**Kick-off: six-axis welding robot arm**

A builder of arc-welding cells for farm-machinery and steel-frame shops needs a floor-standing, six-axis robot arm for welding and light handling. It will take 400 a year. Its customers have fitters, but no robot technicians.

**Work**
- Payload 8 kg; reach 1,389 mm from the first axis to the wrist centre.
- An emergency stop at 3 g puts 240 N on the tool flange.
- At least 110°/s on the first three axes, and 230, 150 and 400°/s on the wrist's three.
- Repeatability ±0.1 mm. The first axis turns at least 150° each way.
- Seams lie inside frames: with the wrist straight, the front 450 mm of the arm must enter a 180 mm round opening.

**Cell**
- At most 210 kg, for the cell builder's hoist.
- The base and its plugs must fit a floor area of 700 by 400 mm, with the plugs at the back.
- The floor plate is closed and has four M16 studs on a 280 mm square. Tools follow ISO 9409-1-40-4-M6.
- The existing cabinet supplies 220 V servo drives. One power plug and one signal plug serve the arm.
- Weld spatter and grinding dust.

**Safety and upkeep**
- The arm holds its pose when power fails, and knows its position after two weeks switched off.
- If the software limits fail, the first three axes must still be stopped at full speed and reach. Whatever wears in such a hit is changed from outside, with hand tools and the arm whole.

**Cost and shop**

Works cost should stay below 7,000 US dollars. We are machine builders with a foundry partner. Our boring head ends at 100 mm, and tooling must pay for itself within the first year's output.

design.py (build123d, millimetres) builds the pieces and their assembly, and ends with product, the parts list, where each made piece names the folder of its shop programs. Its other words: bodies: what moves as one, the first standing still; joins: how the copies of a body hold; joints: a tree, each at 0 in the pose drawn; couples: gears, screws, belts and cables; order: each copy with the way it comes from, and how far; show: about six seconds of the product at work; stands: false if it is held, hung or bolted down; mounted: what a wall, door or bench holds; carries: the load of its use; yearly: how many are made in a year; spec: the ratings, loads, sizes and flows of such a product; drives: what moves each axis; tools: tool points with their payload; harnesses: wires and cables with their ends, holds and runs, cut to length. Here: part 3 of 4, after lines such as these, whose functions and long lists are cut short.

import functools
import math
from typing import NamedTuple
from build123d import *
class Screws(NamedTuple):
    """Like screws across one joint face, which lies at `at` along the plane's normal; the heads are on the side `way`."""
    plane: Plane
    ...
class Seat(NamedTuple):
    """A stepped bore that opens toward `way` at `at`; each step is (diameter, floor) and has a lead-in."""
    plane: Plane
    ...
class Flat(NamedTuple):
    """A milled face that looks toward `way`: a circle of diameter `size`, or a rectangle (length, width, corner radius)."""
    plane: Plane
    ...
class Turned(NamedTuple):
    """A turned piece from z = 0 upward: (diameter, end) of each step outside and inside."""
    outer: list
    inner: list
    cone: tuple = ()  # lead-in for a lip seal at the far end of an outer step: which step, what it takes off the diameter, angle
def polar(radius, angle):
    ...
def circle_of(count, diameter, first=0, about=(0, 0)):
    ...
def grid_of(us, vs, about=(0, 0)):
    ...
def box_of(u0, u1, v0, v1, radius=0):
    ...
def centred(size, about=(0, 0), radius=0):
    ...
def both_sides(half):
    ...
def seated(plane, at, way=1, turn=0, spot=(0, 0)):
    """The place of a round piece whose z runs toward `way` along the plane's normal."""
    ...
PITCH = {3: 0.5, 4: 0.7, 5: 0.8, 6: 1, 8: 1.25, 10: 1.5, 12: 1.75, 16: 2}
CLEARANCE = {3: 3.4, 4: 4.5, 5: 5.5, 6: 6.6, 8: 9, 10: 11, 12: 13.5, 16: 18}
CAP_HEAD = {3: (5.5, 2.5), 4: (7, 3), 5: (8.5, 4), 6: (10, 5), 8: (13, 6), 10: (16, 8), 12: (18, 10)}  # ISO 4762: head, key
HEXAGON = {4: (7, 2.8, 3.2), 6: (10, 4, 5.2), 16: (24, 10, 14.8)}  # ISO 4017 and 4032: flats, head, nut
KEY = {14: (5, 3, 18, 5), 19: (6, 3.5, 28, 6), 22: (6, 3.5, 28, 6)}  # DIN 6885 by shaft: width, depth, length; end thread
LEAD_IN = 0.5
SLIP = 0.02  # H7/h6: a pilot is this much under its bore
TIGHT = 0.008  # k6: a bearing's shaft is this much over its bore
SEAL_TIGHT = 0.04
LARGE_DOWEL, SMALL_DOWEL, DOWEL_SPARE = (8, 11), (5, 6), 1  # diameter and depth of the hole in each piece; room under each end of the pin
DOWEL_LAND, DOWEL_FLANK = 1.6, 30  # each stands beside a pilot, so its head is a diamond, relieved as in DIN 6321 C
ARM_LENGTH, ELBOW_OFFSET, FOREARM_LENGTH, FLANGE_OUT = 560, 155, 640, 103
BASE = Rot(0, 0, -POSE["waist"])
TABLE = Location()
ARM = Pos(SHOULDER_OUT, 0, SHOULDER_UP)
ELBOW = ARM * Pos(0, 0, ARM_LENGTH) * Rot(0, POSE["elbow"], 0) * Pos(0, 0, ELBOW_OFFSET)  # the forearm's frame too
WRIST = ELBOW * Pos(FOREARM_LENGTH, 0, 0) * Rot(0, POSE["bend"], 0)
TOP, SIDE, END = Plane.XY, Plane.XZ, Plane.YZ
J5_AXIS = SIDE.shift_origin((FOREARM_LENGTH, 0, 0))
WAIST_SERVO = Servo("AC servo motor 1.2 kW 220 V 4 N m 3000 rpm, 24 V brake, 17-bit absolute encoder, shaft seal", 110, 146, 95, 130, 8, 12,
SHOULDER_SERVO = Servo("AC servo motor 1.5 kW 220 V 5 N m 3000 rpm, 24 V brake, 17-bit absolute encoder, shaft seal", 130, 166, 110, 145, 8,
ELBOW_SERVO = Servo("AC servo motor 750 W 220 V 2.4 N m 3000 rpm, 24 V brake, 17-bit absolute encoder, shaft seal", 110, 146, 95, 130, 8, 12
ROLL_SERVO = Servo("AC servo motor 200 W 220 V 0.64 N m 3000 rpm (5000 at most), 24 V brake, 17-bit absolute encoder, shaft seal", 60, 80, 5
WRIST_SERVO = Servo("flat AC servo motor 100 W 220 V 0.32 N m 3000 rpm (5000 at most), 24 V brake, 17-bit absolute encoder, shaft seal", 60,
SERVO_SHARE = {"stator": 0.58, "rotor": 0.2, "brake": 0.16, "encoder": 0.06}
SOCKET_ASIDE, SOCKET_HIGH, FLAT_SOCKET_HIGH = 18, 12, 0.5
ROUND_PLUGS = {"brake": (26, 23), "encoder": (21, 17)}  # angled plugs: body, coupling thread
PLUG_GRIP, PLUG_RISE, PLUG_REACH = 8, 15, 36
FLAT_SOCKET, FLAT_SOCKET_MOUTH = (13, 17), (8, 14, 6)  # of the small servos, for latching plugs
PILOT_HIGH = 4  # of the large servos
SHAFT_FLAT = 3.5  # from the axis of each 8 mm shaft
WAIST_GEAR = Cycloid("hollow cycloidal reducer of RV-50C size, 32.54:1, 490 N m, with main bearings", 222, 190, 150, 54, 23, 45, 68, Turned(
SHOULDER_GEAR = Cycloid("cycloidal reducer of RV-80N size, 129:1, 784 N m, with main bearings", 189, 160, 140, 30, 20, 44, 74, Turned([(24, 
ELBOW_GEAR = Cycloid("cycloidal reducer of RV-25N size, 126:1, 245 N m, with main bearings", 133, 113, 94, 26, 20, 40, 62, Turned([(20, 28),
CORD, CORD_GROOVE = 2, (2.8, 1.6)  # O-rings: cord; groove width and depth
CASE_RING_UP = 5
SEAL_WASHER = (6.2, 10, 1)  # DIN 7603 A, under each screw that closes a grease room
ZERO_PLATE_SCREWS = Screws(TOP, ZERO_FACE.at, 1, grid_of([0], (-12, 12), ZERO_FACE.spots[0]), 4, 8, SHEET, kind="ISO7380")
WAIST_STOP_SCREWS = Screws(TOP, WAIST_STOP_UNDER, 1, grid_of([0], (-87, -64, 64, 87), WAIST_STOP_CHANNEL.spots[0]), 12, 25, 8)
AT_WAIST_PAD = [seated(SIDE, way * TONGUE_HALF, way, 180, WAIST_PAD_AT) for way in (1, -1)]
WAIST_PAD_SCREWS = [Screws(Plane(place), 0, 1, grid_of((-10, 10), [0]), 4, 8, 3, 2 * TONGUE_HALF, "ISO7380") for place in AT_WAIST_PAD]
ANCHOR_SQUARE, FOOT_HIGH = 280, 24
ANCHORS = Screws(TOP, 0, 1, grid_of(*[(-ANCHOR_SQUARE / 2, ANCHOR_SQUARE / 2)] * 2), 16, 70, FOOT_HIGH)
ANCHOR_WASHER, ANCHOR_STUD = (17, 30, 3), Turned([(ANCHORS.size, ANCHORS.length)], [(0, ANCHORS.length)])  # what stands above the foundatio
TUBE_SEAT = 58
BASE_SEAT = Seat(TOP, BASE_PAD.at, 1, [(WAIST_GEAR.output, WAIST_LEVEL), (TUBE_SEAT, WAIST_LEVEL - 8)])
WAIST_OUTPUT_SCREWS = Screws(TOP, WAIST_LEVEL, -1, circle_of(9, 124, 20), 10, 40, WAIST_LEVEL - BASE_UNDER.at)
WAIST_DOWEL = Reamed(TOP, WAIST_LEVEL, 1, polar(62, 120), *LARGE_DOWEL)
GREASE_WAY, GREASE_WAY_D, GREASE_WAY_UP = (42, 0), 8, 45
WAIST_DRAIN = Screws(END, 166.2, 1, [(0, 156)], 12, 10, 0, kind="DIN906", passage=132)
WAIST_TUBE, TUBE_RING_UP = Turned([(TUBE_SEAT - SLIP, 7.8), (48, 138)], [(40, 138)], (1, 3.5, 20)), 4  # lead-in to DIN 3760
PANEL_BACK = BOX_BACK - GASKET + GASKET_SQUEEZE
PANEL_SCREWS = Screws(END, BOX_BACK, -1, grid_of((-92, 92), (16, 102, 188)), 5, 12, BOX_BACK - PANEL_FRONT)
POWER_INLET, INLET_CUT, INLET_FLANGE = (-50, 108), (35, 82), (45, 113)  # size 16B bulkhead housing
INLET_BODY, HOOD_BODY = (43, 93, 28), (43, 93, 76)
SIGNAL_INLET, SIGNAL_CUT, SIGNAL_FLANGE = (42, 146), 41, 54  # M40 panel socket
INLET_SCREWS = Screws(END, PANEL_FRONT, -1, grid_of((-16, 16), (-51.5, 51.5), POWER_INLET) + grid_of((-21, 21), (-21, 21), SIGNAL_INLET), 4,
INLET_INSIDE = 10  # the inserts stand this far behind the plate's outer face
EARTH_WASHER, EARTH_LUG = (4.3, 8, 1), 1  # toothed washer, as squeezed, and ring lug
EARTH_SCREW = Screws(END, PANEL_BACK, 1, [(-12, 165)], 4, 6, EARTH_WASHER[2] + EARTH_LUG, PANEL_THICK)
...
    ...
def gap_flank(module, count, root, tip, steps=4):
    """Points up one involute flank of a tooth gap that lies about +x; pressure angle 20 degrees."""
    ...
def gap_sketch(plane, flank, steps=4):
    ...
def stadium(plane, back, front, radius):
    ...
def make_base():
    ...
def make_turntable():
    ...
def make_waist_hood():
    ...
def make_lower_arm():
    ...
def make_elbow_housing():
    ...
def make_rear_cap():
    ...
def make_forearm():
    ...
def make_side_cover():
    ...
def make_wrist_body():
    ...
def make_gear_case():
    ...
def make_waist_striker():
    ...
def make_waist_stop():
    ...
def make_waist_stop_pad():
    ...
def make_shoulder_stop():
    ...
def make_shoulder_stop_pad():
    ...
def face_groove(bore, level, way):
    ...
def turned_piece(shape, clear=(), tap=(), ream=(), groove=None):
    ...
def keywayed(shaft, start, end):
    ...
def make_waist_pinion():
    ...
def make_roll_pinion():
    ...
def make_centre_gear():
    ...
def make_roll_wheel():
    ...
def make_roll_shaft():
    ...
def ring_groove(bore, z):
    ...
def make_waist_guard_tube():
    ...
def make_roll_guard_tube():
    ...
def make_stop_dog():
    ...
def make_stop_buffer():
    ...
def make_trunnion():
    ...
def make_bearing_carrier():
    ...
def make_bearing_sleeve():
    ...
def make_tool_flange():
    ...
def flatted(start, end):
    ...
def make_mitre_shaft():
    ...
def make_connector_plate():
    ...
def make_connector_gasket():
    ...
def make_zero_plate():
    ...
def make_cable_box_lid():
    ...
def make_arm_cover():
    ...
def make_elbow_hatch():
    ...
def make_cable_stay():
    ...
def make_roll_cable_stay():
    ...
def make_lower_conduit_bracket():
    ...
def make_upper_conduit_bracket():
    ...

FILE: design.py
def make_motor_plate():
    t, r, edge = PLATE_THICK, PLATE_BEND, PLATE[1][0]
    with BuildPart() as plate:
        slab(TOP, PLATE, 0, t)
        slab(SIDE, [(edge - 1, 0), (edge + r + t, 0, r + t), (edge + r + t, TAB_HIGH), (edge + r, TAB_HIGH), (edge + r, t, r), (edge - 1, t)], -TAB_SPAN[1], -TAB_SPAN[0])
        with BuildSketch():
            Circle(WRIST_SERVO.pilot / 2 + 0.15)
            with Locations(*PLATE_SLOTS):
                SlotOverall(PLATE_SLOT, CLEARANCE[4])
        extrude(amount=t, mode=CUT)
        tapped(WRIST_MOTOR_SCREWS)
        pins(END, [(sum(TAB_SPAN) / 2, JACK_UP)], 4, edge + r, edge + r + t, CUT)
    return plate.part


def make_battery_board():
    with BuildPart() as board:
        slab(TOP, centred(BOARD), 0, BOARD_THICK)
        pins(TOP, BOARD_HOLES, BOARD_HOLE_D, 0, BOARD_THICK, CUT)
        pins(TOP, [(CELL_PLUS + u, row + v) for row in CELL_ROWS for u, v in CELL_PEGS], CELL_PEG_D, 0, BOARD_THICK, CUT)
    return board.part


# ================================================================ bought pieces
@functools.cache
def make_screw(kind, size, length):
    with BuildPart() as screw:
        tip = min(0.12 * size, 0.6)
        shank = [(0, -length), (size / 2 - tip, -length), (size / 2, tip - length), (size / 2, 0)]
        if kind == "ISO4762":
            head, key = CAP_HEAD[size]
            ring(TOP, shank + [(head / 2, 0), (head / 2, 0.9 * size), (head / 2 - 0.1 * size, size), (0, size)])
            hexagon(key, 0.45 * size, size, CUT)
        elif kind == "ISO7380":
            ring(TOP, shank + [(0.95 * size, 0), (0.95 * size, 0.1 * size), (0.4 * size, 0.55 * size), (0, 0.55 * size)])
            hexagon(0.6 * size, 0.2 * size, size, CUT)
        elif kind == "ISO4017":
            ring(TOP, shank + [(0, 0)])
            hexagon(HEXAGON[size][0], 0, HEXAGON[size][1])
        else:
            ring(TOP, shank + [(0, 0)])
            hexagon(size / 2, -0.7 * size, 0, CUT)
    return screw.part


def make_nut(size):
    with BuildPart() as nut:
        flats, _, high = HEXAGON[size]
        hexagon(flats, 0, high)
        Hole(size / 2)
    return nut.part


def make_washer(bore, outside, thick):
    with BuildPart() as washer:
        ring(TOP, box_of(bore / 2, outside / 2, 0, thick))
    return washer.part


def key_sketch(servo):
    wide, deep, long, _ = KEY[servo.shaft]
    with BuildSketch(END.offset(servo.shaft / 2 - deep)) as sketch:
        with Locations((0, servo.reach - 3 - long / 2)):
            SlotOverall(long, wide, rotation=90)
    return sketch.sketch


def make_key(servo):
    with BuildPart() as key:
        extrude(key_sketch(servo), KEY[servo.shaft][0])
    return key.part


def servo_body(servo, start, end):
    """The square frame, with its corners relieved for the flange screws."""
    notch = servo.circle / math.sqrt(8) - CAP_HEAD[servo.screw][0] / 2 - 1.5
    with BuildSketch(TOP.offset(start)) as sketch:
        Rectangle(servo.side - 1, servo.side - 1)
        with PolarLocations(0, 4):
            add(outline(TOP, box_of(notch, servo.side, notch, servo.side, servo.screw)), mode=CUT)
    extrude(sketch.sketch, end - start)


def is_large(servo):
    return servo.side > ROLL_SERVO.side


def socket_place(servo, part):
    """The mouth of the socket on a servo's brake (power) or encoder (signals)."""
    z = -servo.stator - (servo.brake / 2 if part == "brake" else servo.brake + servo.encoder / 2)
    aside, high = (SOCKET_ASIDE, SOCKET_HIGH) if is_large(servo) else (0, FLAT_SOCKET_HIGH)
    return seated(END, servo.side / 2 + high, spot=(aside, z))


def socket(servo, part):
    mouth, deep = Plane(socket_place(servo, part)), -servo.side / 5
    if is_large(servo):
        body, thread = ROUND_PLUGS[part]
        slab(mouth, centred((body, body), radius=3), deep - SOCKET_HIGH, -PLUG_GRIP - 1)
        pins(mouth, [(0, 0)], thread, -PLUG_GRIP - 1, 0)
    else:
        slab(mouth, centred(FLAT_SOCKET), deep, 0)
        slab(mouth, centred(FLAT_SOCKET_MOUTH), -FLAT_SOCKET_MOUTH[2], 0, CUT)


def make_stator(servo):
    with BuildPart() as stator:
        slab(TOP, centred((servo.side, servo.side)), -servo.flange, 0)
        pins(TOP, [(0, 0)], servo.corner, -servo.flange, 0, Mode.INTERSECT)
        pins(TOP, circle_of(4, servo.circle, 45), CLEARANCE[servo.screw], -servo.flange, 0, CUT)
        servo_body(servo, -servo.stator, -servo.flange)
        lathed(Turned([(servo.pilot - SLIP, min(servo.collar - 2, PILOT_HIGH))], [(0, min(servo.collar - 2, PILOT_HIGH))]))
        Hole(servo.shaft / 2 + 3.03)
        pins(TOP, [(0, 0)], servo.side / 2 + 1, 5 - servo.stator, -servo.flange, CUT)
    return stator.part


def make_rotor(servo):
    with BuildPart() as rotor:
        brake, encoder = -servo.stator - servo.brake / 2, -servo.stator - servo.brake - servo.encoder / 2
        ring(TOP, [(0, encoder), (servo.shaft / 2 + 3, encoder), (servo.shaft / 2 + 3, servo.collar), (servo.shaft / 2 - 0.01, servo.collar),
                   (servo.shaft / 2 - 0.01, servo.reach - LEAD_IN), (servo.shaft / 2 - LEAD_IN, servo.reach), (0, servo.reach)])
        pins(TOP, [(0, 0)], servo.side / 2, 5.05 - servo.stator, -servo.flange - 0.05)  # magnets
        pins(TOP, [(0, 0)], servo.side / 2, brake - 2, brake + 2)  # brake disc
        pins(TOP, [(0, 0)], servo.side / 2 - 6, encoder, encoder + 1)  # code disc
        if servo.shaft in KEY:
            extrude(key_sketch(servo), servo.shaft, mode=CUT)
            tapped(end_screw(servo, 0, 3 * KEY[servo.shaft][3] - 3))
        else:
            flatted(servo.reach - 12, servo.reach)
    return rotor.part


def make_brake(servo):
    with BuildPart() as brake:
        middle = -servo.stator - servo.brake / 2
        servo_body(servo, -servo.stator - servo.brake, -servo.stator)
        socket(servo, "brake")
        pins(TOP, [(0, 0)], servo.shaft + 6.06, -servo.stator - servo.brake, -servo.stator, CUT)
        pins(TOP, [(0, 0)], servo.side / 2 + 2, middle - 2.2, middle + 2.2, CUT)
    return brake.part


def make_encoder(servo):
    with BuildPart() as encoder:
        top = -servo.stator - servo.brake
        ring(TOP, [(0, top), (0.41 * servo.side, top), (0.4 * servo.side, top - servo.encoder, 3), (0, top - servo.encoder)])
        socket(servo, "encoder")
        pins(TOP, [(0, 0)], servo.side / 2, top, top - servo.encoder + 4, CUT)
    return encoder.part


def end_screw(servo, grip, length):
    return Screws(TOP, servo.reach, 1, [(0, 0)], KEY[servo.shaft][3], length, grip)


def make_round_plug(part):
    body, thread = ROUND_PLUGS[part]
    with BuildPart() as plug:
        ring(TOP, [(thread / 2, -PLUG_GRIP), (body / 2 + 1, -PLUG_GRIP), (body / 2 + 1, 2), (body / 2, 2), (body / 2, PLUG_RISE + body / 2, 6), (0, PLUG_RISE + body / 2), (0, 0), (thread / 2, 0)])
        ring(END, [(0, 0), (body / 2 - 3, 0), (body / 2 - 3, PLUG_REACH - 10), (body / 2 - 1, PLUG_REACH - 10), (body / 2 - 1, PLUG_REACH, 3), (0, PLUG_REACH)], spot=(0, PLUG_RISE))
    return plug.part


def race(unit):
    """Diameter and span of the main bearings between a cycloidal reducer's case and carrier."""
    return unit.output + 10, unit.flange_from - 3, unit.length - 10


def make_cycloid_case(unit, screws):
    with BuildPart() as case:
        pins(TOP, [(0, 0)], unit.pilot - SLIP, unit.flange_from - 7, unit.length - 6)
        pins(TOP, [(0, 0)], unit.flange, unit.flange_from, unit.flange_to)
        pins(TOP, [(0, 0)], unit.output + 0.06, 0, unit.length, CUT)
        pins(TOP, [(0, 0)], *race(unit), CUT)
        ring_groove(unit.pilot, unit.flange_to + CASE_RING_UP)
        cleared(screws)
    return case.part


def make_cycloid_carrier(unit, place, screws, dowel):
    with BuildPart() as carrier:
        lathed(Turned([(unit.output - SLIP, unit.length)], [(unit.bore, unit.length)]))
        diameter, start, end = race(unit)
        ring(TOP, box_of(unit.bore, diameter / 2 - 0.05, start + 0.05, end - 0.05))
        start = unit.input_from
        for diameter, end in unit.input.outer[:2]:
            pins(TOP, [(0, 0)], diameter + 0.1, start - 0.05, unit.input_from + end + 0.05, CUT)
            start = unit.input_from + end
        face_groove(unit.face_ring, 0, -1)
        tapped(screws.on(place))
        reamed(dowel.mate.on(place))
        if unit is WAIST_GEAR:
            pins(TOP, [GREASE_WAY], GREASE_WAY_D, 0, GREASE_WAY_UP, CUT)
    return carrier.part


def make_input_gear(unit):
    with BuildPart() as gear:
        lathed(unit.input)
        (_, start), (shaft, end) = unit.input.inner
        keywayed(shaft, start, end)
    return gear.part


def make_wave_output(shape, place, screws, dowel, groove=None):
    return turned_piece(shape, tap=[screws.on(place)], ream=[dowel.mate.on(place)], groove=groove)


def make_bend_input():
    with BuildPart() as shaft:
        lathed(BEND_INPUT)
        flatted(PULLEY_FROM + BEND_LEVEL - BEND_INPUT_FROM, BEND_INPUT.outer[-1][1])
    return shaft.part


def make_flange_input():
    with BuildPart() as cam:
        lathed(FLANGE_INPUT)
        pins(END, [(0, PULLEY_SCREW_UP)], 3, 0, FLANGE_INPUT.outer[0][0] / 2, CUT)
    return cam.part


def make_pulley():
    with BuildPart() as pulley:
        lathed(PULLEY)
        (_, start), (_, end) = PULLEY.outer
        groove = outline(TOP, [(0, 0, PULLEY_GROOVE / 2), *[polar(4 * PULLEY_GROOVE, side * PULLEY_FLARE) for side in (-1, 1)]])
        with BuildSketch(TOP.offset(start)):
            with PolarLocations(PULLEY_ROOT + PULLEY_GROOVE / 2 * (1 - 1 / math.sin(math.radians(PULLEY_FLARE))), PULLEY_TEETH):
                add(groove)
        extrude(amount=end - start, mode=CUT)
        pins(END, [(0, PULLEY_SCREW_UP)], 3, 0, PULLEY.outer[0][0] / 2, CUT)
    return pulley.part


MITRE_CONE = MITRE.module * MITRE.count / math.sqrt(2)  # cone distance, and the pitch radius on the back cone
MITRE_BACK = Plane((0, 0, MITRE_CONE * math.sqrt(2)), (1, 0, -1), (1, 0, 1))  # touches the back cone at the first gap


def make_mitre_gear():
    # Both hands of the spiral pair are drawn with straight teeth
    flank = gap_flank(MITRE.module, MITRE.count * math.sqrt(2), MITRE_CONE - MITRE_ROOT * MITRE.module, MITRE_CONE + 1.2 * MITRE.module)
    tip = MITRE_BACK.from_local_coords((MITRE_CONE + MITRE.module, 0))
    bore, hub, back, land = SMALL_BEARING[0] / 2, MITRE_HUB[0] / 2, MITRE_HUB[1], tip.X - 0.2
    with BuildPart() as gear:
        ring(TOP, [(bore, MITRE_FRONT), (tip.X * MITRE_FRONT / tip.Z, MITRE_FRONT), (land, tip.Z * land / tip.X), (land, tip.Z + 0.2), (hub, tip.Z + tip.X - hub), (hub, back), (bore, back)])
        with BuildPart(mode=Mode.PRIVATE) as gap:
            loft([gap_sketch(Plane(MITRE_BACK.origin * k, MITRE_BACK.x_dir, MITRE_BACK.z_dir), [(u * k, v * k) for u, v in flank]) for k in (0.55, 1.05)])
        with PolarLocations(0, MITRE.count):
            add(gap.part, mode=CUT)
        pins(END, [(0, MITRE_SCREW_UP)], MITRE_SCREW[0], 0, hub, CUT)
    return gear.part


def make_flange_case():
    with BuildPart() as case:
        add(turned_piece(FLANGE_CASE, [FLANGE_CASE_SCREWS.on(AT_FLANGE_CASE)], groove=FLANGE_CASE_RING))
        end = FLANGE_CASE.outer[-1][1]
        pins(TOP, [TICK], TICK_D, end - TICK_LONG, end, CUT)
    return case.part


def dowel_long(deep):
    return 2 * (deep - DOWEL_SPARE)


def make_dowel(size, deep):
    """A round shank, and a diamond head whose two lands lie on y."""
    long, head, slope = dowel_long(deep), size - SLIP, math.tan(math.radians(DOWEL_FLANK))
    tip = (math.sqrt(head ** 2 - DOWEL_LAND ** 2) + DOWEL_LAND / slope) / 2
    with BuildPart() as dowel:
        lathed(Turned([(head, long)], [(0, long)]))
        slab(TOP, both_sides([(0, -tip), (tip * slope, 0), (0, tip)]), 0, long, Mode.INTERSECT)
        lathed(Turned([(size + TIGHT, long / 2)], [(0, long / 2)]))
    return dowel.part


def make_o_ring(bore):
    with BuildPart() as seal:
        Torus((bore + CORD) / 2, CORD / 2)
    return seal.part


def make_lip_seal(shaft, outside, wide):
    r, out, t = shaft / 2, (outside + SEAL_TIGHT) / 2, min(1.5, (outside - shaft) / 8)
    with BuildPart() as seal:
        ring(TOP, [(r + 0.7 * t, wide), (out, wide), (out, 0), (out - t, 0), (out - t, wide - t), (r + 1.7 * t, wide - t), (r + 1.7 * t, 0.7 * t), (r + 0.5 * t, 0.7 * t), (r, 1.3 * t), (r, 1.7 * t)])
    return seal.part


def make_bearing_ring(sizes, inner):
    bore, outside, wide = sizes
    split = (bore + 0.32 * (outside - bore)) / 2
    ridge = (outside - bore) / 15
    gap = 0 if inner else 0.05
    way = [(split + gap, 0)] + [(split + gap + up, z) for up, z in ((0, wide / 4 - gap), (ridge, wide / 4 - gap), (ridge, 3 * wide / 4 + gap), (0, 3 * wide / 4 + gap))] + [(split + gap, wide)]
    seat = (bore if inner else outside) / 2
    with BuildPart() as bearing:
        ring(TOP, way + [(seat, wide), (seat, 0)])
    return bearing.part


def make_e_clip():
    groove, outside, thick = CLIP
    with BuildPart() as clip:
        ring(TOP, box_of(groove / 2, outside / 2, 0, thick))
        slab(TOP, box_of(0, outside, -0.44 * groove, 0.44 * groove), 0, thick, CUT)
    return clip.part


def make_belt(way):
    back, radius = WRIST_MOTOR_X[way] - FOREARM_LENGTH, PULLEY.outer[1][0] / 2
    with BuildPart() as belt:
        extrude(stadium(TOP, back, 0, radius + BELT_THICK), BELT_WIDE)
        extrude(stadium(TOP, back, 0, radius), BELT_WIDE, mode=CUT)
    return belt.part


def make_eye_bolt():
    (bore, outside), collar = EYE_RING, EYE_COLLAR / 2
    with BuildPart() as eye:
        ring(TOP, [(0, -EYES.length), (EYES.size / 2, -EYES.length), (EYES.size / 2, 0), (collar, 0), (collar, 3.5, 2), (6, 8), (0, 8)])
        with Locations(Pos(0, 0, outside / 2 + 0.5) * Rot(90, 0, 0)):
            Torus((outside + bore) / 4, (outside - bore) / 4)
    return eye.part


def make_gland(*holes):
    """Each hole of the insert is (place, size)."""
    (size, long), nut = GLAND_THREAD, GLAND_FLATS / 2 - 0.5
    with BuildPart() as gland:
        ring(TOP, [(0, -long), (size / 2, -long), (size / 2, 8), (nut, 8), (nut, GLAND_HIGH, 5), (0, GLAND_HIGH)])
        hexagon(GLAND_FLATS, 0, 5)
        hexagon(GLAND_FLATS, 8, 18)
        pins(TOP, [(0, 0)], GLAND_BORE, -long, GLAND_HIGH - GLAND_SEAL, CUT)
        for x, bundle in holes:
            pins(TOP, [(x, 0)], bundle, 0, GLAND_HIGH, CUT)
    return gland.part


def make_cable_clip():
    r, half = P_CLIP_D / 2, P_CLIP_WIDE / 2
    with BuildPart() as clip:
        slab(TOP, [(-half, -half, 3), (half, -half, 3), (half, P_CLIP_ASIDE), (-half, P_CLIP_ASIDE)], 0, P_CLIP_TAB)
        Hole(CLEARANCE[BOX_CLIP_SCREW.size] / 2)
        ring(END, box_of(ARM_BUNDLE / 2, r, -half - 1.5, half + 1.5, 1), spot=(P_CLIP_ASIDE, P_CLIP_UP))
    return clip.part


def make_grease_nipple():
    with BuildPart() as nipple:  # DIN 71412 A M6
        ring(TOP, [(0, -6), (3, -6), (3, 3), (2, 5), (3.25, 7.5), (2, 10), (0, 10)])
        hexagon(7, 0, 3)
    return nipple.part


def make_spacer(s, high):
    with BuildPart() as spacer:
        hexagon(CAP_HEAD[s.size][0], 0, high)
        pins(TOP, [(0, 0)], s.size, -s.length, 0)
        pins(TOP, [(0, 0)], s.size, high - 2 * s.size, high, CUT)
    return spacer.part


def make_conduit_holder():
    long, wide, high = HOLDER
    with BuildPart() as holder:
        slab(END, [(-wide / 2 + 6, 0), (wide / 2 - 6, 0), (wide / 2, 12, 6), (wide / 2, high, wide / 2 - 1), (-wide / 2, high, wide / 2 - 1), (-wide / 2, 12, 6)], -long / 2, long / 2)
        pins(END, [(0, HOLDER_AXIS)], CONDUIT_D, -long / 2, long / 2, CUT)
        pins(TOP, grid_of(HOLDER_HOLES, [0]), 8.2, BOX_HOLDER_SCREWS.grip, high, CUT)
        pins(TOP, grid_of(HOLDER_HOLES, [0]), CLEARANCE[BOX_HOLDER_SCREWS.size], 0, high, CUT)
    return holder.part


def make_conduit_fitting():
    with BuildPart() as fitting:
        with Locations(IN_FITTING):
            Sphere(FITTING_BALL_D / 2)
        milled(*[Flat(plane, level, way, FITTING_BALL_D, high=FITTING_BALL_D) for plane, level, way in ((TOP, 0, -1), (Plane(IN_FITTING), FITTING_GRIP / 2, 1))])
        slab(TOP, centred(FITTING_FLANGE, radius=6), 0, FITTING_FLANGE[2])
        pins(Plane(IN_FITTING), [(0, 0)], FITTING_TAIL[0], -FITTING_TAIL[1], 0)
        bored(Seat(Plane(IN_FITTING), FITTING_GRIP / 2, 1, [(CONDUIT_D, -FITTING_GRIP / 4), (ARM_BUNDLE, -FITTING_TAIL[1])]))
        cleared(ENTRY_SCREWS.on(AT_FITTING))
    return fitting.part


def make_power_inlet():
    with BuildPart() as inlet:
        slab(TOP, centred(INLET_FLANGE, radius=4), 0, INLET_SCREWS.grip)
        slab(TOP, centred(INLET_BODY, radius=5), 0, INLET_BODY[2])
        slab(TOP, centred((INLET_CUT[0] - 1, INLET_CUT[1] - 1), radius=3), -INLET_INSIDE, 0)
        for side in (1, -1):  # locking levers
            slab(END, centred((56, 26), (0, INLET_BODY[2]), 8), side * INLET_BODY[0] / 2, side * (INLET_BODY[0] / 2 + 4))
        cleared(INLET_SCREWS.on(AT_POWER_INLET))
    return inlet.part


def make_power_hood():
    top = INLET_BODY[2] + HOOD_BODY[2]
    with BuildPart() as hood:
        add(pad(TOP, centred(HOOD_BODY, radius=9), INLET_BODY[2], top, 5))
        hexagon(34, top, top + 8)
        ring(TOP, [(0, top), (16, top), (16, top + 24, 4), (11, top + 24), (11, top + 40), (0, top + 40)])
    return hood.part


def make_signal_inlet():
    with BuildPart() as inlet:
        slab(TOP, centred((SIGNAL_FLANGE, SIGNAL_FLANGE), radius=5), 0, INLET_SCREWS.grip)
        pins(TOP, [(0, 0)], SIGNAL_CUT - 1, -INLET_INSIDE, 24)
        cleared(INLET_SCREWS.on(AT_SIGNAL_INLET))
    return inlet.part


def make_signal_plug():
    r = (SIGNAL_CUT - 1) / 2
    with BuildPart() as plug:
        ring(TOP, [(r, 10), (r + 4, 10), (r + 4, 32, 2), (r, 32), (r, 74, 12), (0, 74), (0, 24), (r, 24)])
        ring(SIDE, [(0, 0), (15, 0), (15, -44, 4), (8, -44), (8, -60), (0, -60)], spot=(0, 51))
    return plug.part


# ================================================================ assembly
AT_SHOULDER_INPUT = AT_SHOULDER_GEAR * Pos(0, 0, SHOULDER_GEAR.input_from)
AT_ELBOW_INPUT = ELBOW * AT_ELBOW_GEAR * Pos(0, 0, ELBOW_GEAR.input_from)
# Each kind of threaded piece: its sets, each with the frame that it is given in
FASTENERS = {
    "Panel screw": [(BASE, PANEL_SCREWS)], "Inlet screw": [(BASE, INLET_SCREWS)], "Earth screw": [(BASE, EARTH_SCREW), (BASE, BASE_EARTH), (ARM, ARM_EARTH)],
    "Board spacer": [(BASE, SPACERS)], "Board screw": [(BASE, BOARD_SCREWS)],
    "Stay screw": [(BASE, BASE_STAY_SCREWS), (ELBOW, ROLL_STAY_SCREWS), (ELBOW, NECK_STAY_SCREWS)],
    "Waist output screw": [(BASE, WAIST_OUTPUT_SCREWS)], "Waist case screw": [(TABLE, WAIST_CASE_SCREWS)], "Centre gear screw": [(TABLE, CENTRE_GEAR_SCREWS)],
    "Waist motor screw": [(TABLE, WAIST_MOTOR_SCREWS)], "Waist pinion screw": [(AT_WAIST_ROTOR, end_screw(WAIST_SERVO, 3, 16))],
    "Striker screw": [(TABLE, STRIKER_SCREWS)], "Eye bolt": [(TABLE, EYES)], "Waist drain plug": [(BASE, WAIST_DRAIN)], "Wrist drain plug": [(WRIST, WRIST_DRAIN)],
    "Grease nipple": [(TABLE, WAIST_NIPPLE), *[(ARM, s) for s in HUB_NIPPLES], (ELBOW, ROLL_NIPPLE), (WRIST, WRIST_NIPPLE)],
    "Drain plug": [(TABLE, WAIST_VENT), (TABLE, SHOULDER_DRAIN), (ELBOW, ELBOW_DRAIN), (ELBOW, ROLL_DRAIN)],
    "Lid screw": [(TABLE, LID_SCREWS)], "Holder screw": [(TABLE, BOX_HOLDER_SCREWS), *[(ARM, s) for s in BRACKET_SCREWS.values()]], "Ramp screw": [(ARM * AT_BRACKET[end], s) for end, s in RAMP_SCREWS.items()],
    "Clip screw": [(TABLE, BOX_CLIP_SCREW), *[(ARM, s) for s in ARM_CLIP_SCREWS.values()]], "Hood screw": [(TABLE, HOOD_SCREWS)], "Waist gland": [(TABLE, WAIST_GLAND)], "Elbow gland": [(ELBOW, ELBOW_GLAND)],
    "Waist stop screw": [(BASE, WAIST_STOP_SCREWS)], "Waist pad screw": [(BASE, s) for s in WAIST_PAD_SCREWS], "Zero plate screw": [(BASE, ZERO_PLATE_SCREWS)],
    "Shoulder stop screw": [(TABLE, SHOULDER_STOP_SCREWS)], "Shoulder pad screw": [(TABLE, s) for s in SHOULDER_PAD_SCREWS], "Dog screw": [(ELBOW, s) for s in DOG_SCREWS],
    "Shoulder case screw": [(TABLE, SHOULDER_CASE_SCREWS)], "Motor screw": [(TABLE, SHOULDER_MOTOR_SCREWS), (ELBOW, ELBOW_MOTOR_SCREWS)],
    "Input gear screw": [(MOTORS[axis][1], end_screw(MOTORS[axis][0], 34 + SEAL_WASHER[2], 45)) for axis in ("shoulder", "elbow")],

    "Shoulder output screw": [(ARM, SHOULDER_OUTPUT_SCREWS)], "Elbow output screw": [(ARM, ELBOW_OUTPUT_SCREWS)], "Arm cover screw": [(ARM, ARM_COVER_SCREWS)],
    "Elbow case screw": [(ELBOW, ELBOW_CASE_SCREWS)], "Fitting screw": [(ELBOW, ENTRY_SCREWS)], "Hatch screw": [(ELBOW, HATCH_SCREWS)], "Cap screw": [(ELBOW, CAP_SCREWS)],
    "Gear case screw": [(ELBOW, CASE_SCREWS)], "Roll motor screw": [(ELBOW, ROLL_MOTOR_SCREWS)], "Roll case screw": [(ELBOW, ROLL_CASE_SCREWS)],
    "Roll wheel screw": [(ELBOW, ROLL_WHEEL_SCREWS)], "Roll pinion screw": [(MOTORS["roll"][1], end_screw(ROLL_SERVO, 2.5, 12))],
    "Roll shaft screw": [(ELBOW, ROLL_SHAFT_SCREWS)], "Neck screw": [(ELBOW, NECK_SCREWS)], "Tie post": [(ELBOW, TIE_POST)],
    "Cheek screw": [(ELBOW, s) for s in CHEEK_SCREWS], "Plate screw": [(ELBOW, s) for s in PLATE_SCREWS], "Side cover screw": [(ELBOW, s) for s in COVER_SCREWS],
    "Wrist motor screw": [(ELBOW * place, WRIST_MOTOR_SCREWS) for place in AT_PLATE.values()],
    "Bend output screw": [(WRIST, BEND_OUTPUT_SCREWS)], "Trunnion screw": [(WRIST, TRUNNION_SCREWS)],
    "Flange case screw": [(WRIST, FLANGE_CASE_SCREWS)], "Tool flange screw": [(WRIST, TOOL_FLANGE_SCREWS)],
}
SPECIAL = {"Board spacer": lambda: make_spacer(SPACERS, SPACER_HIGH), "Tie post": lambda: make_spacer(TIE_POST, TIE_POST_HIGH), "Eye bolt": make_eye_bolt, "Grease nipple": make_grease_nipple,
           "Waist gland": lambda: make_gland((0, WAIST_BUNDLE)), "Elbow gland": lambda: make_gland(*ELBOW_LEADS.values())}


def heads(frame, s):
    return [frame * seated(s.plane, s.at + s.way * s.grip, s.way, 0, spot) for spot in s.spots]


def under_heads(by, *names):
    return [place * Pos(0, 0, -by) for name in names for frame, s in FASTENERS[name] for place in heads(frame, s)]


def fasteners(name):
    s = FASTENERS[name][0][1]
    piece = SPECIAL[name]() if name in SPECIAL else make_screw(s.kind, s.size, s.length)
    return [place * piece for frame, s in FASTENERS[name] for place in heads(frame, s)]


def motor(axis, make):
    servo, place, _ = MOTORS[axis]
    return place * make(servo)


def plug_place(axis, part):
    servo, place, turn = MOTORS[axis]
    return place * socket_place(servo, part) * Rot(0, 0, turn)


def pilot_ring(bore, level):
    return Pos(0, 0, level) * make_o_ring(bore - 2 * CORD_GROOVE[1])


def case_ring(unit):
    return pilot_ring(unit.pilot, unit.flange_to + CASE_RING_UP)


def face_ring(bore, level=0, way=-1):
    return Pos(0, 0, level - way * (CORD_GROOVE[1] - CORD / 2)) * make_o_ring(bore)


def dowel_place(frame, hole):
    """On the joint face; z runs from the piece that the pin is pressed into toward its mate, and x away from the pilot."""
    return frame * seated(hole.plane, hole.at, -hole.way, math.degrees(math.atan2(*hole.spot[::-1])), hole.spot)


def dowels(holes):
    return [dowel_place(frame, hole) * Pos(0, 0, -dowel_long(hole.deep) / 2) * make_dowel(hole.size, hole.deep) for frame, hole in holes]


def on_floor(seat):
    return seated(seat.plane, seat.steps[-1][1], seat.way, 0, seat.spot)


LARGE, BELTED = ("waist", "shoulder", "elbow"), ("flange", "bend")

if __name__ == "__main__":
    stay_piece, dog, holder, side_cover, motor_plate = make_cable_stay(), make_stop_dog(), make_conduit_holder(), make_side_cover(), make_motor_plate()
    pulley, mitre_gear, mitre_shaft, e_clip, jack_nut = make_pulley(), make_mitre_gear(), make_mitre_shaft(), make_e_clip(), make_nut(4)
    power_plug, encoder_plug, buffer = make_round_plug("brake"), make_round_plug("encoder"), make_stop_buffer()
    small_inner, small_outer = make_bearing_ring(SMALL_BEARING, True), make_bearing_ring(SMALL_BEARING, False)
    assembly = Compound(children=[
        BASE * make_base(),  # Base-1
        *[place * Pos(0, 0, -FOOT_HIGH) * turned_piece(ANCHOR_STUD) for place in heads(BASE, ANCHORS)],  # Anchor stud
        *[place * make_washer(*ANCHOR_WASHER) for place in heads(BASE, ANCHORS)],  # Anchor washer
        *[place * Pos(0, 0, ANCHOR_WASHER[2]) * make_nut(ANCHORS.size) for place in heads(BASE, ANCHORS)],  # Anchor nut
        BASE * AT_PANEL * make_connector_plate(),  # Connector plate-1
        BASE * seated(END, PANEL_BACK) * make_connector_gasket(),  # Connector gasket-1
        BASE * AT_ZERO_PLATE * make_zero_plate(),  # Zero plate-1
        BASE * make_waist_stop(),  # Waist stop-1
        *[BASE * place * make_waist_stop_pad() for place in AT_WAIST_PAD],  # Waist stop pad
        *[place * make_washer(*EARTH_WASHER) for place in under_heads(EARTH_SCREW.grip, "Earth screw")],  # Earth lock washer
        *[place * make_washer(*SEAL_WASHER) for place in under_heads(SEAL_WASHER[2], "Drain plug", "Input gear screw")],  # Sealing washer
        BASE * AT_POWER_INLET * make_power_inlet(),  # Power inlet-1
        BASE * AT_POWER_INLET * make_power_hood(),  # Power hood-1
        BASE * AT_SIGNAL_INLET * make_signal_inlet(),  # Signal inlet-1
        BASE * AT_SIGNAL_INLET * make_signal_plug(),  # Signal plug-1
        BASE * seated(END, BOARD_SCREWS.at, spot=BOARD_AT) * make_battery_board(),  # Battery board-1
        BASE * on_floor(BASE_SEAT) * make_waist_guard_tube(),  # Waist guard tube-1
        on_floor(BASE_SEAT) * pilot_ring(TUBE_SEAT, TUBE_RING_UP),  # Guard tube O-ring-1
        AT_WAIST_MOTOR * face_ring(WAIST_SERVO.pilot - 2 * CORD, PILOT_HIGH),  # Waist motor O-ring-1
        BASE * AT_WAIST_GEAR * make_cycloid_carrier(WAIST_GEAR, AT_WAIST_GEAR, WAIST_OUTPUT_SCREWS, WAIST_DOWEL),  # Waist reducer carrier-1
        BASE * AT_WAIST_GEAR * face_ring(WAIST_GEAR.face_ring),  # Waist face O-ring-1
        AT_WAIST_GEAR * make_cycloid_case(WAIST_GEAR, WAIST_CASE_SCREWS.on(AT_WAIST_GEAR)),  # Waist reducer case-1
        AT_WAIST_GEAR * case_ring(WAIST_GEAR),  # Waist case O-ring-1
        AT_WAIST_INPUT * turned_piece(WAIST_GEAR.input, tap=[CENTRE_GEAR_SCREWS.on(AT_WAIST_INPUT)]),  # Waist reducer input-1
        AT_CENTRE_GEAR * make_centre_gear(),  # Centre gear-1
        seated(TOP, CENTRE_BEARING_FROM) * make_bearing_ring(CENTRE_BEARING, True),  # Centre bearing inner ring-1
        seated(TOP, CENTRE_BEARING_FROM) * make_bearing_ring(CENTRE_BEARING, False),  # Centre bearing outer ring-1
        TABLE * make_turntable(),  # Turntable-1
        TABLE * make_waist_striker(),  # Waist striker-1
        AT_HOOD * make_waist_hood(),  # Waist hood-1
        AT_HOOD * pilot_ring(WAIST_SEAL[1], -HOOD_RING_DOWN),  # Hood O-ring-1
        seated(SIDE, RIB_IN - GROMMET.outer[0][1], spot=GROMMET_FACE.spots[0]) * turned_piece(GROMMET),  # Grommet-1
        STOP_PLANE.location * make_shoulder_stop(),  # Shoulder stop-1
        *[place * make_shoulder_stop_pad() for place in AT_SHOULDER_PAD],  # Shoulder stop pad
        on_floor(WAIST_SEAL_SEAT) * make_lip_seal(*WAIST_SEAL),  # Waist lip seal-1
        motor("waist", make_stator),  # Waist motor stator-1
        motor("waist", make_brake),  # Waist motor brake-1
        motor("waist", make_encoder),  # Waist motor encoder-1
        AT_WAIST_ROTOR * make_rotor(WAIST_SERVO),  # Waist motor rotor-1
        AT_WAIST_ROTOR * make_key(WAIST_SERVO),  # Waist key-1
        AT_WAIST_ROTOR * Pos(0, 0, WAIST_SERVO.collar) * make_waist_pinion(),  # Waist pinion-1
        AT_WAIST_ROTOR * Pos(0, 0, WAIST_SERVO.collar + PINION_TEETH.end) * make_washer(CLEARANCE[6], *END_WASHER[6]),  # Waist pinion washer-1
        seated(SIDE, LID_LEVEL, spot=(0, DECK)) * make_cable_box_lid(),  # Cable box lid-1
        AT_SHOULDER_GEAR * make_cycloid_case(SHOULDER_GEAR, SHOULDER_CASE_SCREWS.on(AT_SHOULDER_GEAR)),  # Shoulder reducer case-1
        AT_SHOULDER_GEAR * case_ring(SHOULDER_GEAR),  # Shoulder case O-ring-1
        ARM * AT_SHOULDER_OUTPUT * make_cycloid_carrier(SHOULDER_GEAR, AT_SHOULDER_OUTPUT, SHOULDER_OUTPUT_SCREWS, HUB_DOWELS[0]),  # Shoulder reducer carrier-1
        ARM * AT_SHOULDER_OUTPUT * face_ring(SHOULDER_GEAR.face_ring),  # Shoulder face O-ring-1
        AT_SHOULDER_INPUT * make_input_gear(SHOULDER_GEAR),  # Shoulder reducer input-1
        on_floor(SHOULDER_MOTOR_SEAT) * make_lip_seal(*SHOULDER_SEAL),  # Shoulder lip seal-1
        motor("shoulder", make_stator),  # Shoulder motor stator-1
        motor("shoulder", make_brake),  # Shoulder motor brake-1
        motor("shoulder", make_encoder),  # Shoulder motor encoder-1
        motor("shoulder", make_rotor),  # Shoulder motor rotor-1
        motor("shoulder", make_key),  # Shoulder key-1
        ARM * make_lower_arm(),  # Lower arm-1
        ARM * seated(SIDE, ARM_FACE) * make_arm_cover(),  # Arm cover-1
        ARM * AT_BRACKET["Lower"] * make_lower_conduit_bracket(),  # Lower conduit bracket-1
        ARM * AT_BRACKET["Upper"] * make_upper_conduit_bracket(),  # Upper conduit bracket-1
        ELBOW * make_elbow_housing(),  # Elbow housing-1
        ELBOW * AT_ELBOW_GEAR * make_cycloid_case(ELBOW_GEAR, ELBOW_CASE_SCREWS.on(AT_ELBOW_GEAR)),  # Elbow reducer case-1
        ELBOW * AT_ELBOW_GEAR * case_ring(ELBOW_GEAR),  # Elbow case O-ring-1
        ARM * AT_ELBOW_OUTPUT * make_cycloid_carrier(ELBOW_GEAR, AT_ELBOW_OUTPUT, ELBOW_OUTPUT_SCREWS, HUB_DOWELS[1]),  # Elbow reducer carrier-1
        ARM * AT_ELBOW_OUTPUT * face_ring(ELBOW_GEAR.face_ring),  # Elbow face O-ring-1
        AT_ELBOW_INPUT * make_input_gear(ELBOW_GEAR),  # Elbow reducer input-1
        ELBOW * on_floor(ELBOW_MOTOR_SEAT) * make_lip_seal(*ELBOW_SEAL),  # Elbow lip seal-1
        motor("elbow", make_stator),  # Elbow motor stator-1
        motor("elbow", make_brake),  # Elbow motor brake-1
        motor("elbow", make_encoder),  # Elbow motor encoder-1
        motor("elbow", make_rotor),  # Elbow motor rotor-1
        motor("elbow", make_key),  # Elbow key-1
        ELBOW * AT_CAP * make_rear_cap(),  # Rear cap-1
        ELBOW * seated(SIDE, HATCH_FACE.at, spot=HATCH_AT) * make_elbow_hatch(),  # Elbow hatch-1
        ELBOW * AT_FITTING * make_conduit_fitting(),  # Conduit fitting-1
        ELBOW * make_gear_case(),  # Gear case-1
        ELBOW * seated(END, CASE_WALL, -1) * make_lip_seal(*TUBE_SEAL),  # Tube lip seal-1
        ELBOW * AT_ROLL_MOTOR * face_ring(ROLL_SERVO.pilot - 2 * CORD, SMALL_PILOT_HIGH),  # Roll motor O-ring-1
        AT_ROLL_STAY * make_roll_cable_stay(),  # Roll cable stay-1
        motor("roll", make_stator),  # Roll motor stator-1
        motor("roll", make_brake),  # Roll motor brake-1
        motor("roll", make_encoder),  # Roll motor encoder-1
        motor("roll", make_rotor),  # Roll motor rotor-1
        motor("roll", make_key),  # Roll key-1
        ELBOW * AT_ROLL_MOTOR * Pos(0, 0, ROLL_SERVO.collar) * make_roll_pinion(),  # Roll pinion-1
        ELBOW * AT_ROLL_MOTOR * Pos(0, 0, ROLL_SERVO.collar + ROLL_PINION_TEETH.end) * make_washer(CLEARANCE[5], *END_WASHER[5]),  # Roll pinion washer-1
        ELBOW * AT_ROLL_WHEEL * make_roll_wheel(),  # Roll wheel-1
        ELBOW * AT_ROLL_CASE * turned_piece(ROLL_CASE, [ROLL_CASE_SCREWS.on(AT_ROLL_CASE)], groove=ROLL_CASE_RING),  # Roll reducer case-1
        ELBOW * AT_ROLL_CASE * face_ring(*ROLL_CASE_RING),  # Roll case O-ring-1
        ELBOW * AT_ROLL_OUTPUT * make_wave_output(ROLL_OUTPUT, AT_ROLL_OUTPUT, ROLL_SHAFT_SCREWS, ROLL_DOWEL, ROLL_OUTPUT_RING),  # Roll reducer output-1
        ELBOW * AT_ROLL_OUTPUT * face_ring(*ROLL_OUTPUT_RING),  # Roll output O-ring-1
        ELBOW * AT_ROLL_INPUT * turned_piece(ROLL_INPUT, tap=[ROLL_WHEEL_SCREWS.on(AT_ROLL_INPUT)]),  # Roll wave generator-1
        ELBOW * AT_ROLL_SHAFT * make_roll_shaft(),  # Roll shaft-1
        ELBOW * seated(END, ROLL_LEVEL + ROLL_SHAFT.inner[0][1], -1) * make_roll_guard_tube(),  # Roll guard tube-1
        ELBOW * seated(END, ROLL_BEARING_FROM) * make_bearing_ring(ROLL_BEARING, True),  # Roll bearing inner ring-1
        ELBOW * seated(END, ROLL_BEARING_FROM) * make_bearing_ring(ROLL_BEARING, False),  # Roll bearing outer ring-1
        ELBOW * seated(END, BARREL_FRONT - ROLL_SEAL[2]) * make_lip_seal(*ROLL_SEAL),  # Roll lip seal-1
        ELBOW * make_forearm(),  # Forearm-1
        *[ELBOW * seated(J5_AXIS, way * FOREARM_HALF, way) * side_cover for way in (1, -1)],  # Side cover
        *[ELBOW * place * motor_plate for place in AT_PLATE.values()],  # Motor plate
        *[motor(axis, make_stator) for axis in BELTED],  # Wrist motor stator
        *[motor(axis, make_brake) for axis in BELTED],  # Wrist motor brake
        *[motor(axis, make_encoder) for axis in BELTED],  # Wrist motor encoder
        *[motor(axis, make_rotor) for axis in BELTED],  # Wrist motor rotor
        *[ELBOW * place * make_screw("ISO4017", 4, JACK_LONG) for place in AT_JACK],  # Jack screw
        *[ELBOW * place * Pos(0, 0, JACK_TIP - JACK_LONG - PLATE[1][0] - PLATE_BEND) * jack_nut for place in AT_JACK],  # Jack nut
        *[place * pulley for place in AT_PULLEY],  # Pulley
        *[place * seated(END, SHAFT_FLAT + 6, spot=(0, PULLEY_SCREW_UP)) * make_screw("ISO4026", 3, 6) for place in (*AT_PULLEY, AT_FLANGE_INPUT)],  # Set screw
        ELBOW * seated(J5_AXIS, BELT_FROM) * make_belt(1),  # Flange belt-1
        ELBOW * seated(J5_AXIS, -BELT_FROM, -1) * make_belt(-1),  # Bend belt-1
        ELBOW * AT_BEND_CASE * turned_piece(BEND_CASE, [CHEEK_SCREWS[1].on(AT_BEND_CASE)]),  # Bend reducer case-1
        WRIST * AT_BEND_OUTPUT * make_wave_output(BEND_OUTPUT, AT_BEND_OUTPUT, BEND_OUTPUT_SCREWS, BEND_DOWEL, BEND_OUTPUT_RING),  # Bend reducer output-1
        WRIST * AT_BEND_OUTPUT * face_ring(*BEND_OUTPUT_RING),  # Bend output O-ring-1
        ELBOW * seated(J5_AXIS, BEND_LEVEL - BEND_INPUT_FROM, -1) * make_bend_input(),  # Bend wave generator-1
        ELBOW * AT_CARRIER * make_bearing_carrier(),  # Bearing carrier-1
        ELBOW * AT_CARRIER * Pos(0, 0, LEAD_IN) * make_lip_seal(*BEND_SEAL),  # Bend lip seal-1
        WRIST * seated(SIDE, SIDE_BEARING_FROM) * make_bearing_ring(SIDE_BEARING, True),  # Side bearing inner ring-1
        WRIST * seated(SIDE, SIDE_BEARING_FROM) * make_bearing_ring(SIDE_BEARING, False),  # Side bearing outer ring-1
        WRIST * make_wrist_body(),  # Wrist body-1
        WRIST * AT_TRUNNION * make_trunnion(),  # Trunnion-1
        WRIST * AT_TRUNNION * pilot_ring(TRUNNION_PILOT, TRUNNION_RING_UP),  # Trunnion O-ring-1
        WRIST * AT_TRUNNION * Pos(0, 0, TRUNNION.inner[1][1]) * make_lip_seal(*CROSS_SEAL),  # Cross shaft lip seal-1
        WRIST * seated(END, MITRE_BEARINGS[0]) * make_bearing_sleeve(),  # Bearing sleeve-1
        *[WRIST * place * mitre_gear for place in AT_MITRE],  # Mitre gear
        *[WRIST * place * Pos(0, 0, MITRE_SHAFT_FROM) * mitre_shaft for place in AT_MITRE],  # Mitre shaft
        *[WRIST * place * Pos(0, 0, MITRE_HUB[1]) * make_washer(*MITRE_SHIM) for place in AT_MITRE],  # Mitre shim
        *[WRIST * place * seated(END, SHAFT_FLAT + MITRE_SCREW[1], spot=(0, MITRE_SCREW_UP)) * make_screw("ISO4026", *MITRE_SCREW) for place in AT_MITRE],  # Mitre screw
        *[WRIST * place * Pos(0, 0, z) * small_inner for place in AT_MITRE for z in MITRE_BEARINGS],  # Mitre bearing inner ring
        *[WRIST * place * Pos(0, 0, z) * small_outer for place in AT_MITRE for z in MITRE_BEARINGS],  # Mitre bearing outer ring
        *[WRIST * place * Pos(0, 0, CLIP_FROM) * e_clip for place in AT_MITRE],  # E-clip
        WRIST * AT_FLANGE_CASE * make_flange_case(),  # Flange reducer case-1
        WRIST * AT_FLANGE_CASE * face_ring(*FLANGE_CASE_RING),  # Flange case O-ring-1
        WRIST * AT_FLANGE_OUTPUT * make_wave_output(FLANGE_OUTPUT, AT_FLANGE_OUTPUT, TOOL_FLANGE_SCREWS, FLANGE_DOWEL),  # Flange reducer output-1
        AT_FLANGE_INPUT * make_flange_input(),  # Flange wave generator-1
        WRIST * AT_TOOL_FLANGE * make_tool_flange(),  # Tool flange-1
        *[place * stay_piece for place in AT_STAY],  # Cable stay
        *[place * dog for place in AT_DOG],  # Stop dog
        *[place * Pos(0, 0, DOG_FOOT[1]) * buffer for place in AT_DOG],  # Stop buffer
        *[place * Pos(0, 0, DOG_LONG) * make_washer(*DOG_WASHER) for place in AT_DOG],  # Dog washer
        *dowels(LARGE_DOWELS),  # Large dowel
        *dowels(SMALL_DOWELS),  # Small dowel
        *[place * holder for place in AT_HOLDER],  # Conduit holder

        *[place * make_cable_clip() for place in AT_P_CLIP],  # Cable clip
        *[plug_place(axis, "brake") * power_plug for axis in LARGE],  # Motor plug
        *[plug_place(axis, "encoder") * encoder_plug for axis in LARGE],  # Encoder plug
        *fasteners("Panel screw"),  # Panel screw
        *fasteners("Inlet screw"),  # Inlet screw
        *fasteners("Earth screw"),  # Earth screw
        *fasteners("Board spacer"),  # Board spacer
        *fasteners("Board screw"),  # Board screw
        *fasteners("Stay screw"),  # Stay screw
        *fasteners("Waist output screw"),  # Waist output screw
        *fasteners("Waist case screw"),  # Waist case screw
        *fasteners("Centre gear screw"),  # Centre gear screw
        *fasteners("Waist motor screw"),  # Waist motor screw
        *fasteners("Waist pinion screw"),  # Waist pinion screw
        *fasteners("Striker screw"),  # Striker screw
        *fasteners("Eye bolt"),  # Eye bolt
        *fasteners("Grease nipple"),  # Grease nipple
        *fasteners("Drain plug"),  # Drain plug
        *fasteners("Waist drain plug"),  # Waist drain plug
        *fasteners("Wrist drain plug"),  # Wrist drain plug
        *fasteners("Lid screw"),  # Lid screw
        *fasteners("Holder screw"),  # Holder screw
        *fasteners("Ramp screw"),  # Ramp screw
        *fasteners("Clip screw"),  # Clip screw
        *fasteners("Hood screw"),  # Hood screw
        *fasteners("Waist gland"),  # Waist gland
        *fasteners("Elbow gland"),  # Elbow gland
        *fasteners("Waist stop screw"),  # Waist stop screw
        *fasteners("Waist pad screw"),  # Waist pad screw
        *fasteners("Zero plate screw"),  # Zero plate screw
        *fasteners("Shoulder stop screw"),  # Shoulder stop screw
        *fasteners("Shoulder pad screw"),  # Shoulder pad screw
        *fasteners("Dog screw"),  # Dog screw
        *fasteners("Shoulder case screw"),  # Shoulder case screw
        *fasteners("Motor screw"),  # Motor screw
        *fasteners("Input gear screw"),  # Input gear screw
        *fasteners("Shoulder output screw"),  # Shoulder output screw
        *fasteners("Elbow output screw"),  # Elbow output screw
        *fasteners("Arm cover screw"),  # Arm cover screw
        *fasteners("Elbow case screw"),  # Elbow case screw
        *fasteners("Fitting screw"),  # Fitting screw
        *fasteners("Hatch screw"),  # Hatch screw
        *fasteners("Cap screw"),  # Cap screw
        *fasteners("Gear case screw"),  # Gear case screw
        *fasteners("Roll motor screw"),  # Roll motor screw
        *fasteners("Roll case screw"),  # Roll case screw
        *fasteners("Roll wheel screw"),  # Roll wheel screw
        *fasteners("Roll pinion screw"),  # Roll pinion screw
        *fasteners("Roll shaft screw"),  # Roll shaft screw
        *fasteners("Neck screw"),  # Neck screw
        *fasteners("Tie post"),  # Tie post
        *fasteners("Cheek screw"),  # Cheek screw
        *[place * make_washer(*PLATE_WASHER) for place in under_heads(PLATE_WASHER[2], "Plate screw")],  # Plate washer
        *fasteners("Plate screw"),  # Plate screw
        *fasteners("Side cover screw"),  # Side cover screw
        *fasteners("Wrist motor screw"),  # Wrist motor screw
        *fasteners("Bend output screw"),  # Bend output screw
        *fasteners("Trunnion screw"),  # Trunnion screw
        *fasteners("Flange case screw"),  # Flange case screw
        *fasteners("Tool flange screw"),  # Tool flange screw
    ])


# ================================================================ product
ORANGE, BLACK = "#f58a14 paint", "#1f2624 paint"
BRIGHT = ("Shoulder output screw", "Elbow output screw", "Panel screw", "Inlet screw", "Earth screw", "Hatch screw", "Zero plate screw")


def point(place, *at):
    return [round(v, 3) for v in (place * Pos(*at)).position]


def heading(place, *way):
    return [round(v, 6) for v in (place * Pos(*(way or (0, 0, 1)))).position - place.position]


def copies(name, *sets):
    """The copies of a fastener: all, or those of the sets given by number."""
    owners = [k for k, (_, s) in enumerate(FASTENERS[name]) for _ in s.spots]
    return [f"{name}-{n + 1}" for n, k in enumerate(owners) if not sets or k in sets]


def first(*names):
    return [f"{name}-1" for name in names]


def threads(s):
    ends = lambda spot: [point(s.plane.location, *spot, z) for z in (s.at, s.at - s.way * s.thread)]
    return [{"male": False, "d": s.size, "pitch": PITCH[s.size], "from": ends(spot)[0], "to": ends(spot)[1]} for spot in s.spots]


def thread(male, size, pitch, start, end, place=TABLE, spots=((0, 0),)):
    return [{"male": male, "d": size, "pitch": pitch, "from": point(place, *spot, start), "to": point(place, *spot, end)} for spot in spots]


def set_screw_hole(size, hub, up):
    return thread(False, size, PITCH[size], hub / 2, SHAFT_FLAT, END.location, [(0, up)])


def made(material, finish, *names):
    return {name: {"folder": name.lower().replace(" ", "_"), "material": material, "finish": finish} for name in names}


def bought(what, material, finish, grams, tapped_holes=None):
    return {"bought": what, "material": material, "finish": finish, "grams": round(grams, 1)} | ({"threads": tapped_holes} if tapped_holes else {})


def o_ring(fitted):
    """The next stock size down."""
    return {"bought": f"ORING {math.floor(fitted)}x{CORD}"}


def bearing_pieces(name, kind, sizes, grams):
    return {f"{name} bearing {side} ring": bought("ball bearing {} {}x{}x{}".format(kind, *sizes), "steel", "steel", share * grams) for side, share in (("inner", 0.4), ("outer", 0.6))}


def servo_pieces(axis, servo):
    def sockets(part):
        return is_large(servo) and thread(True, ROUND_PLUGS[part][1], 1, 0, -PLUG_GRIP - 1, socket_place(servo, part))
    keyed = KEY.get(servo.shaft)
    parts = {"stator": ("aluminium", "black paint", None), "rotor": ("steel", "steel", keyed and threads(end_screw(servo, 0, 3 * keyed[3] - 3))),
             "brake": ("steel", "black paint", sockets("brake")), "encoder": ("aluminium", "black paint", sockets("encoder"))}
    pieces = {f"{axis} motor {part}": bought(servo.name, material, finish, servo.grams * SERVO_SHARE[part], holes) for part, (material, finish, holes) in parts.items()}
    if keyed:
        pieces[f"{axis} key"] = bought(f"parallel key DIN 6885 A {keyed[0]}x{keyed[0]}x{keyed[2]}", "steel", "steel", 0.0075 * keyed[0] ** 2 * keyed[2])
    return pieces


def cycloid_pieces(axis, unit, output_screws, input_holes=None):
    return {f"{axis} reducer case": bought(unit.name, "steel", "blackened steel", 0.38 * unit.grams),
            f"{axis} reducer carrier": bought(unit.name, "steel", "steel", 0.57 * unit.grams, threads(output_screws)),
            f"{axis} reducer input": bought(unit.name, "steel", "steel", 0.05 * unit.grams, input_holes),
            f"{axis} case O-ring": o_ring(unit.pilot - 2 * CORD_GROOVE[1]),
            f"{axis} face O-ring": o_ring(unit.face_ring)}


def wave_pieces(axis, unit, grams, output_screws, input_holes=None):
    return {f"{axis} reducer case": bought(unit, "steel", "blackened steel", 0.53 * grams),
            f"{axis} reducer output": bought(unit, "steel", "steel", 0.4 * grams, threads(output_screws)),
            f"{axis} wave generator": bought(unit, "steel", "steel", 0.07 * grams, input_holes)}


PIECES = {
    **made("cast iron", BLACK, "Base"),
    **made("cast iron", ORANGE, "Turntable"),
    **made("ductile iron", ORANGE, "Lower arm"),
    **made("aluminium A356", ORANGE, "Elbow housing", "Rear cap", "Forearm", "Side cover", "Wrist body"),
    **made("aluminium A356", BLACK, "Waist hood"),
    **made("mild steel S235", BLACK, "Connector plate"),
    **made("steel DC01", ORANGE, "Arm cover", "Cable box lid"),
    **made("steel DC01", "zinc steel", "Elbow hatch", "Motor plate", "Zero plate"),
    **made("structural steel S355", "zinc steel", "Cable stay", "Roll cable stay", "Lower conduit bracket", "Upper conduit bracket"),
    **made("case-hardening steel 16MnCr5", "steel", "Centre gear", "Waist pinion", "Roll wheel", "Roll pinion"),
    **made("ductile iron", "steel", "Roll shaft"),
    **made("steel C45", "steel", "Trunnion", "Waist guard tube", "Roll guard tube", "Mitre shaft"),
    **made("steel C45", "blackened steel", "Tool flange"),
    **made("alloy steel 42CrMo4", "blackened steel", "Stop dog", "Waist striker"),
    **made("alloy steel 42CrMo4", BLACK, "Waist stop"), **made("alloy steel 42CrMo4", ORANGE, "Shoulder stop"),
    **made("TPU", "#9c5218 plastic", "Stop buffer", "Shoulder stop pad"), **made("TPU", "black plastic", "Waist stop pad"),
    **made("rubber NBR", "black rubber", "Connector gasket"),
    **made("aluminium 6061-T6", "aluminium", "Gear case", "Bearing carrier", "Bearing sleeve"),
    **made("FR4", "green plastic", "Battery board"),
    **servo_pieces("Waist", WAIST_SERVO), **servo_pieces("Shoulder", SHOULDER_SERVO), **servo_pieces("Elbow", ELBOW_SERVO),
    **servo_pieces("Roll", ROLL_SERVO), **servo_pieces("Wrist", WRIST_SERVO),
    **cycloid_pieces("Waist", WAIST_GEAR, WAIST_OUTPUT_SCREWS.on(AT_WAIST_GEAR), threads(CENTRE_GEAR_SCREWS.on(AT_WAIST_INPUT))),
    **cycloid_pieces("Shoulder", SHOULDER_GEAR, SHOULDER_OUTPUT_SCREWS.on(AT_SHOULDER_OUTPUT)),
    **cycloid_pieces("Elbow", ELBOW_GEAR, ELBOW_OUTPUT_SCREWS.on(AT_ELBOW_OUTPUT)),
    **wave_pieces("Roll", ROLL_UNIT, 1380, ROLL_SHAFT_SCREWS.on(AT_ROLL_OUTPUT), threads(ROLL_WHEEL_SCREWS.on(AT_ROLL_INPUT))),
    **wave_pieces("Bend", BEND_UNIT, 620, BEND_OUTPUT_SCREWS.on(AT_BEND_OUTPUT)),
    **wave_pieces("Flange", FLANGE_UNIT, 520, TOOL_FLANGE_SCREWS.on(AT_FLANGE_OUTPUT), set_screw_hole(3, FLANGE_INPUT.outer[0][0], PULLEY_SCREW_UP)),
    **{f"{axis} lip seal": bought("radial shaft seal DIN 3760 {}x{}x{} NBR".format(*sizes), "rubber NBR", "black rubber", sizes[1] ** 2 / 200)
       for axis, sizes in (("Waist", WAIST_SEAL), ("Shoulder", SHOULDER_SEAL), ("Elbow", ELBOW_SEAL), ("Roll", ROLL_SEAL), ("Tube", TUBE_SEAL), ("Bend", BEND_SEAL), ("Cross shaft", CROSS_SEAL))},
    **bearing_pieces("Centre", "61812 C3", CENTRE_BEARING, 105), **bearing_pieces("Roll", "61914-2RS C3", ROLL_BEARING, 350),
    **bearing_pieces("Side", "61805-2RS C3", SIDE_BEARING, 22), **bearing_pieces("Mitre", "688-2RS C3", SMALL_BEARING, 4),
    "Mitre gear": bought(f"spiral mitre gear m{MITRE.module}, {MITRE.count} teeth, bore 8, hardened, lapped as a pair", "steel", "blackened steel", 18, set_screw_hole(MITRE_SCREW[0], MITRE_HUB[0], MITRE_SCREW_UP)),
    "Mitre shim": bought("shim ring 8x10, chosen from 0.8 to 1.2 thick", "steel", "steel", 0.2), "Mitre screw": {"bought": "ISO4026 M{}x{}".format(*MITRE_SCREW)},
    "Pulley": bought(f"toothed pulley HTD {PULLEY_TEETH}-3M-{BELT_WIDE}, one flange, bore 8", "aluminium", "aluminium", 9, set_screw_hole(3, 2 * PULLEY_ROOT, PULLEY_SCREW_UP)),
    **{f"{axis} belt": bought(f"toothed belt HTD {BELT_LONG[way]}-3M-{BELT_WIDE}", "rubber CR", "black rubber", BELT_LONG[way] / 65) for axis, way in (("Flange", 1), ("Bend", -1))},
    **{name: bought("modular heavy-duty connector size 16B, 400 V, 6 poles of 40 A and 36 of 10 A", "aluminium", "light grey paint", grams) for name, grams in (("Power inlet", 260), ("Power hood", 420))},
    **{name: bought("circular connector M40, 31 poles, screened", "zinc", "nickel", grams) for name, grams in (("Signal inlet", 120), ("Signal plug", 260))},
    "Motor plug": bought("angled plug M23, 6 poles, 630 V 28 A", "zinc", "nickel", 130, thread(False, ROUND_PLUGS["brake"][1], 1, -PLUG_GRIP, 0)),
    "Encoder plug": bought("angled plug M17, 7 poles, screened", "zinc", "nickel", 70, thread(False, ROUND_PLUGS["encoder"][1], 1, -PLUG_GRIP, 0)),
    **{f"{axis} pinion washer": bought("large washer M{} {}x{}".format(size, *END_WASHER[size]), "steel", "zinc steel", size) for axis, size in (("Waist", 6), ("Roll", 5))},
    "Conduit holder": bought("conduit holder NW29", "PA6", "black plastic", 22),
    "Conduit fitting": bought("flanged conduit fitting NW29 with a clamped ball joint and a strain relief for the cable", "PA6", "black plastic", 35),
    "Cable clip": bought(f"rubber-lined P-clip DIN 3016 12x{P_CLIP_WIDE}", "steel", "zinc steel", 5),
    **{f"{axis} gland": bought(f"split cable gland M{s.size}x{s.pitch}, IP67, slit insert {insert}", "PA6", "black plastic", 20, thread(True, s.size, s.pitch, 0, -s.length))
       for axis, s, insert in (("Waist", WAIST_GLAND, "15 to 16"), ("Elbow", ELBOW_GLAND, "with two holes, 4 and 5"))},
    "Dog washer": {"bought": "ISO7089 M12", "finish": "blackened steel"}, "Plate washer": {"bought": "ISO7089 M4", "finish": "blackened steel"},
    "Earth lock washer": bought("toothed lock washer DIN 6798 A M4", "steel", "zinc steel", 0.2), "Sealing washer": bought("sealing washer DIN 7603 A 6x10", "copper", "copper", 0.4),
    **{f"{name} O-ring": o_ring(bore - 2 * CORD_GROOVE[1]) for name, bore in (("Guard tube", TUBE_SEAT), ("Hood", WAIST_SEAL[1]), ("Trunnion", TRUNNION_PILOT))},
    **{f"{axis} motor O-ring": o_ring(servo.pilot - 2 * CORD) for axis, servo in (("Waist", WAIST_SERVO), ("Roll", ROLL_SERVO))},
    **{f"{name} O-ring": o_ring(sizes[0]) for name, sizes in (("Roll case", ROLL_CASE_RING), ("Roll output", ROLL_OUTPUT_RING), ("Bend output", BEND_OUTPUT_RING), ("Flange case", FLANGE_CASE_RING))},
    **{f"{axis} drain plug": bought(f"taper screw plug DIN 906 M{s.size}x{s.pitch}", "steel", "blackened steel", s.size ** 2 * s.length / 200, thread(True, s.size, s.pitch, 0, -s.length))
       for axis, s in (("Waist", WAIST_DRAIN), ("Wrist", WRIST_DRAIN))},
    **{f"{name} dowel": bought(f"diamond locating pin {size}x{dowel_long(deep)}, hardened, shank p6, head f7", "steel", "steel", 0.005 * size ** 2 * dowel_long(deep))
       for name, (size, deep) in (("Large", LARGE_DOWEL), ("Small", SMALL_DOWEL))},
    "Grommet": bought("slit cable grommet 14 x 26", "rubber NBR", "black rubber", 8),
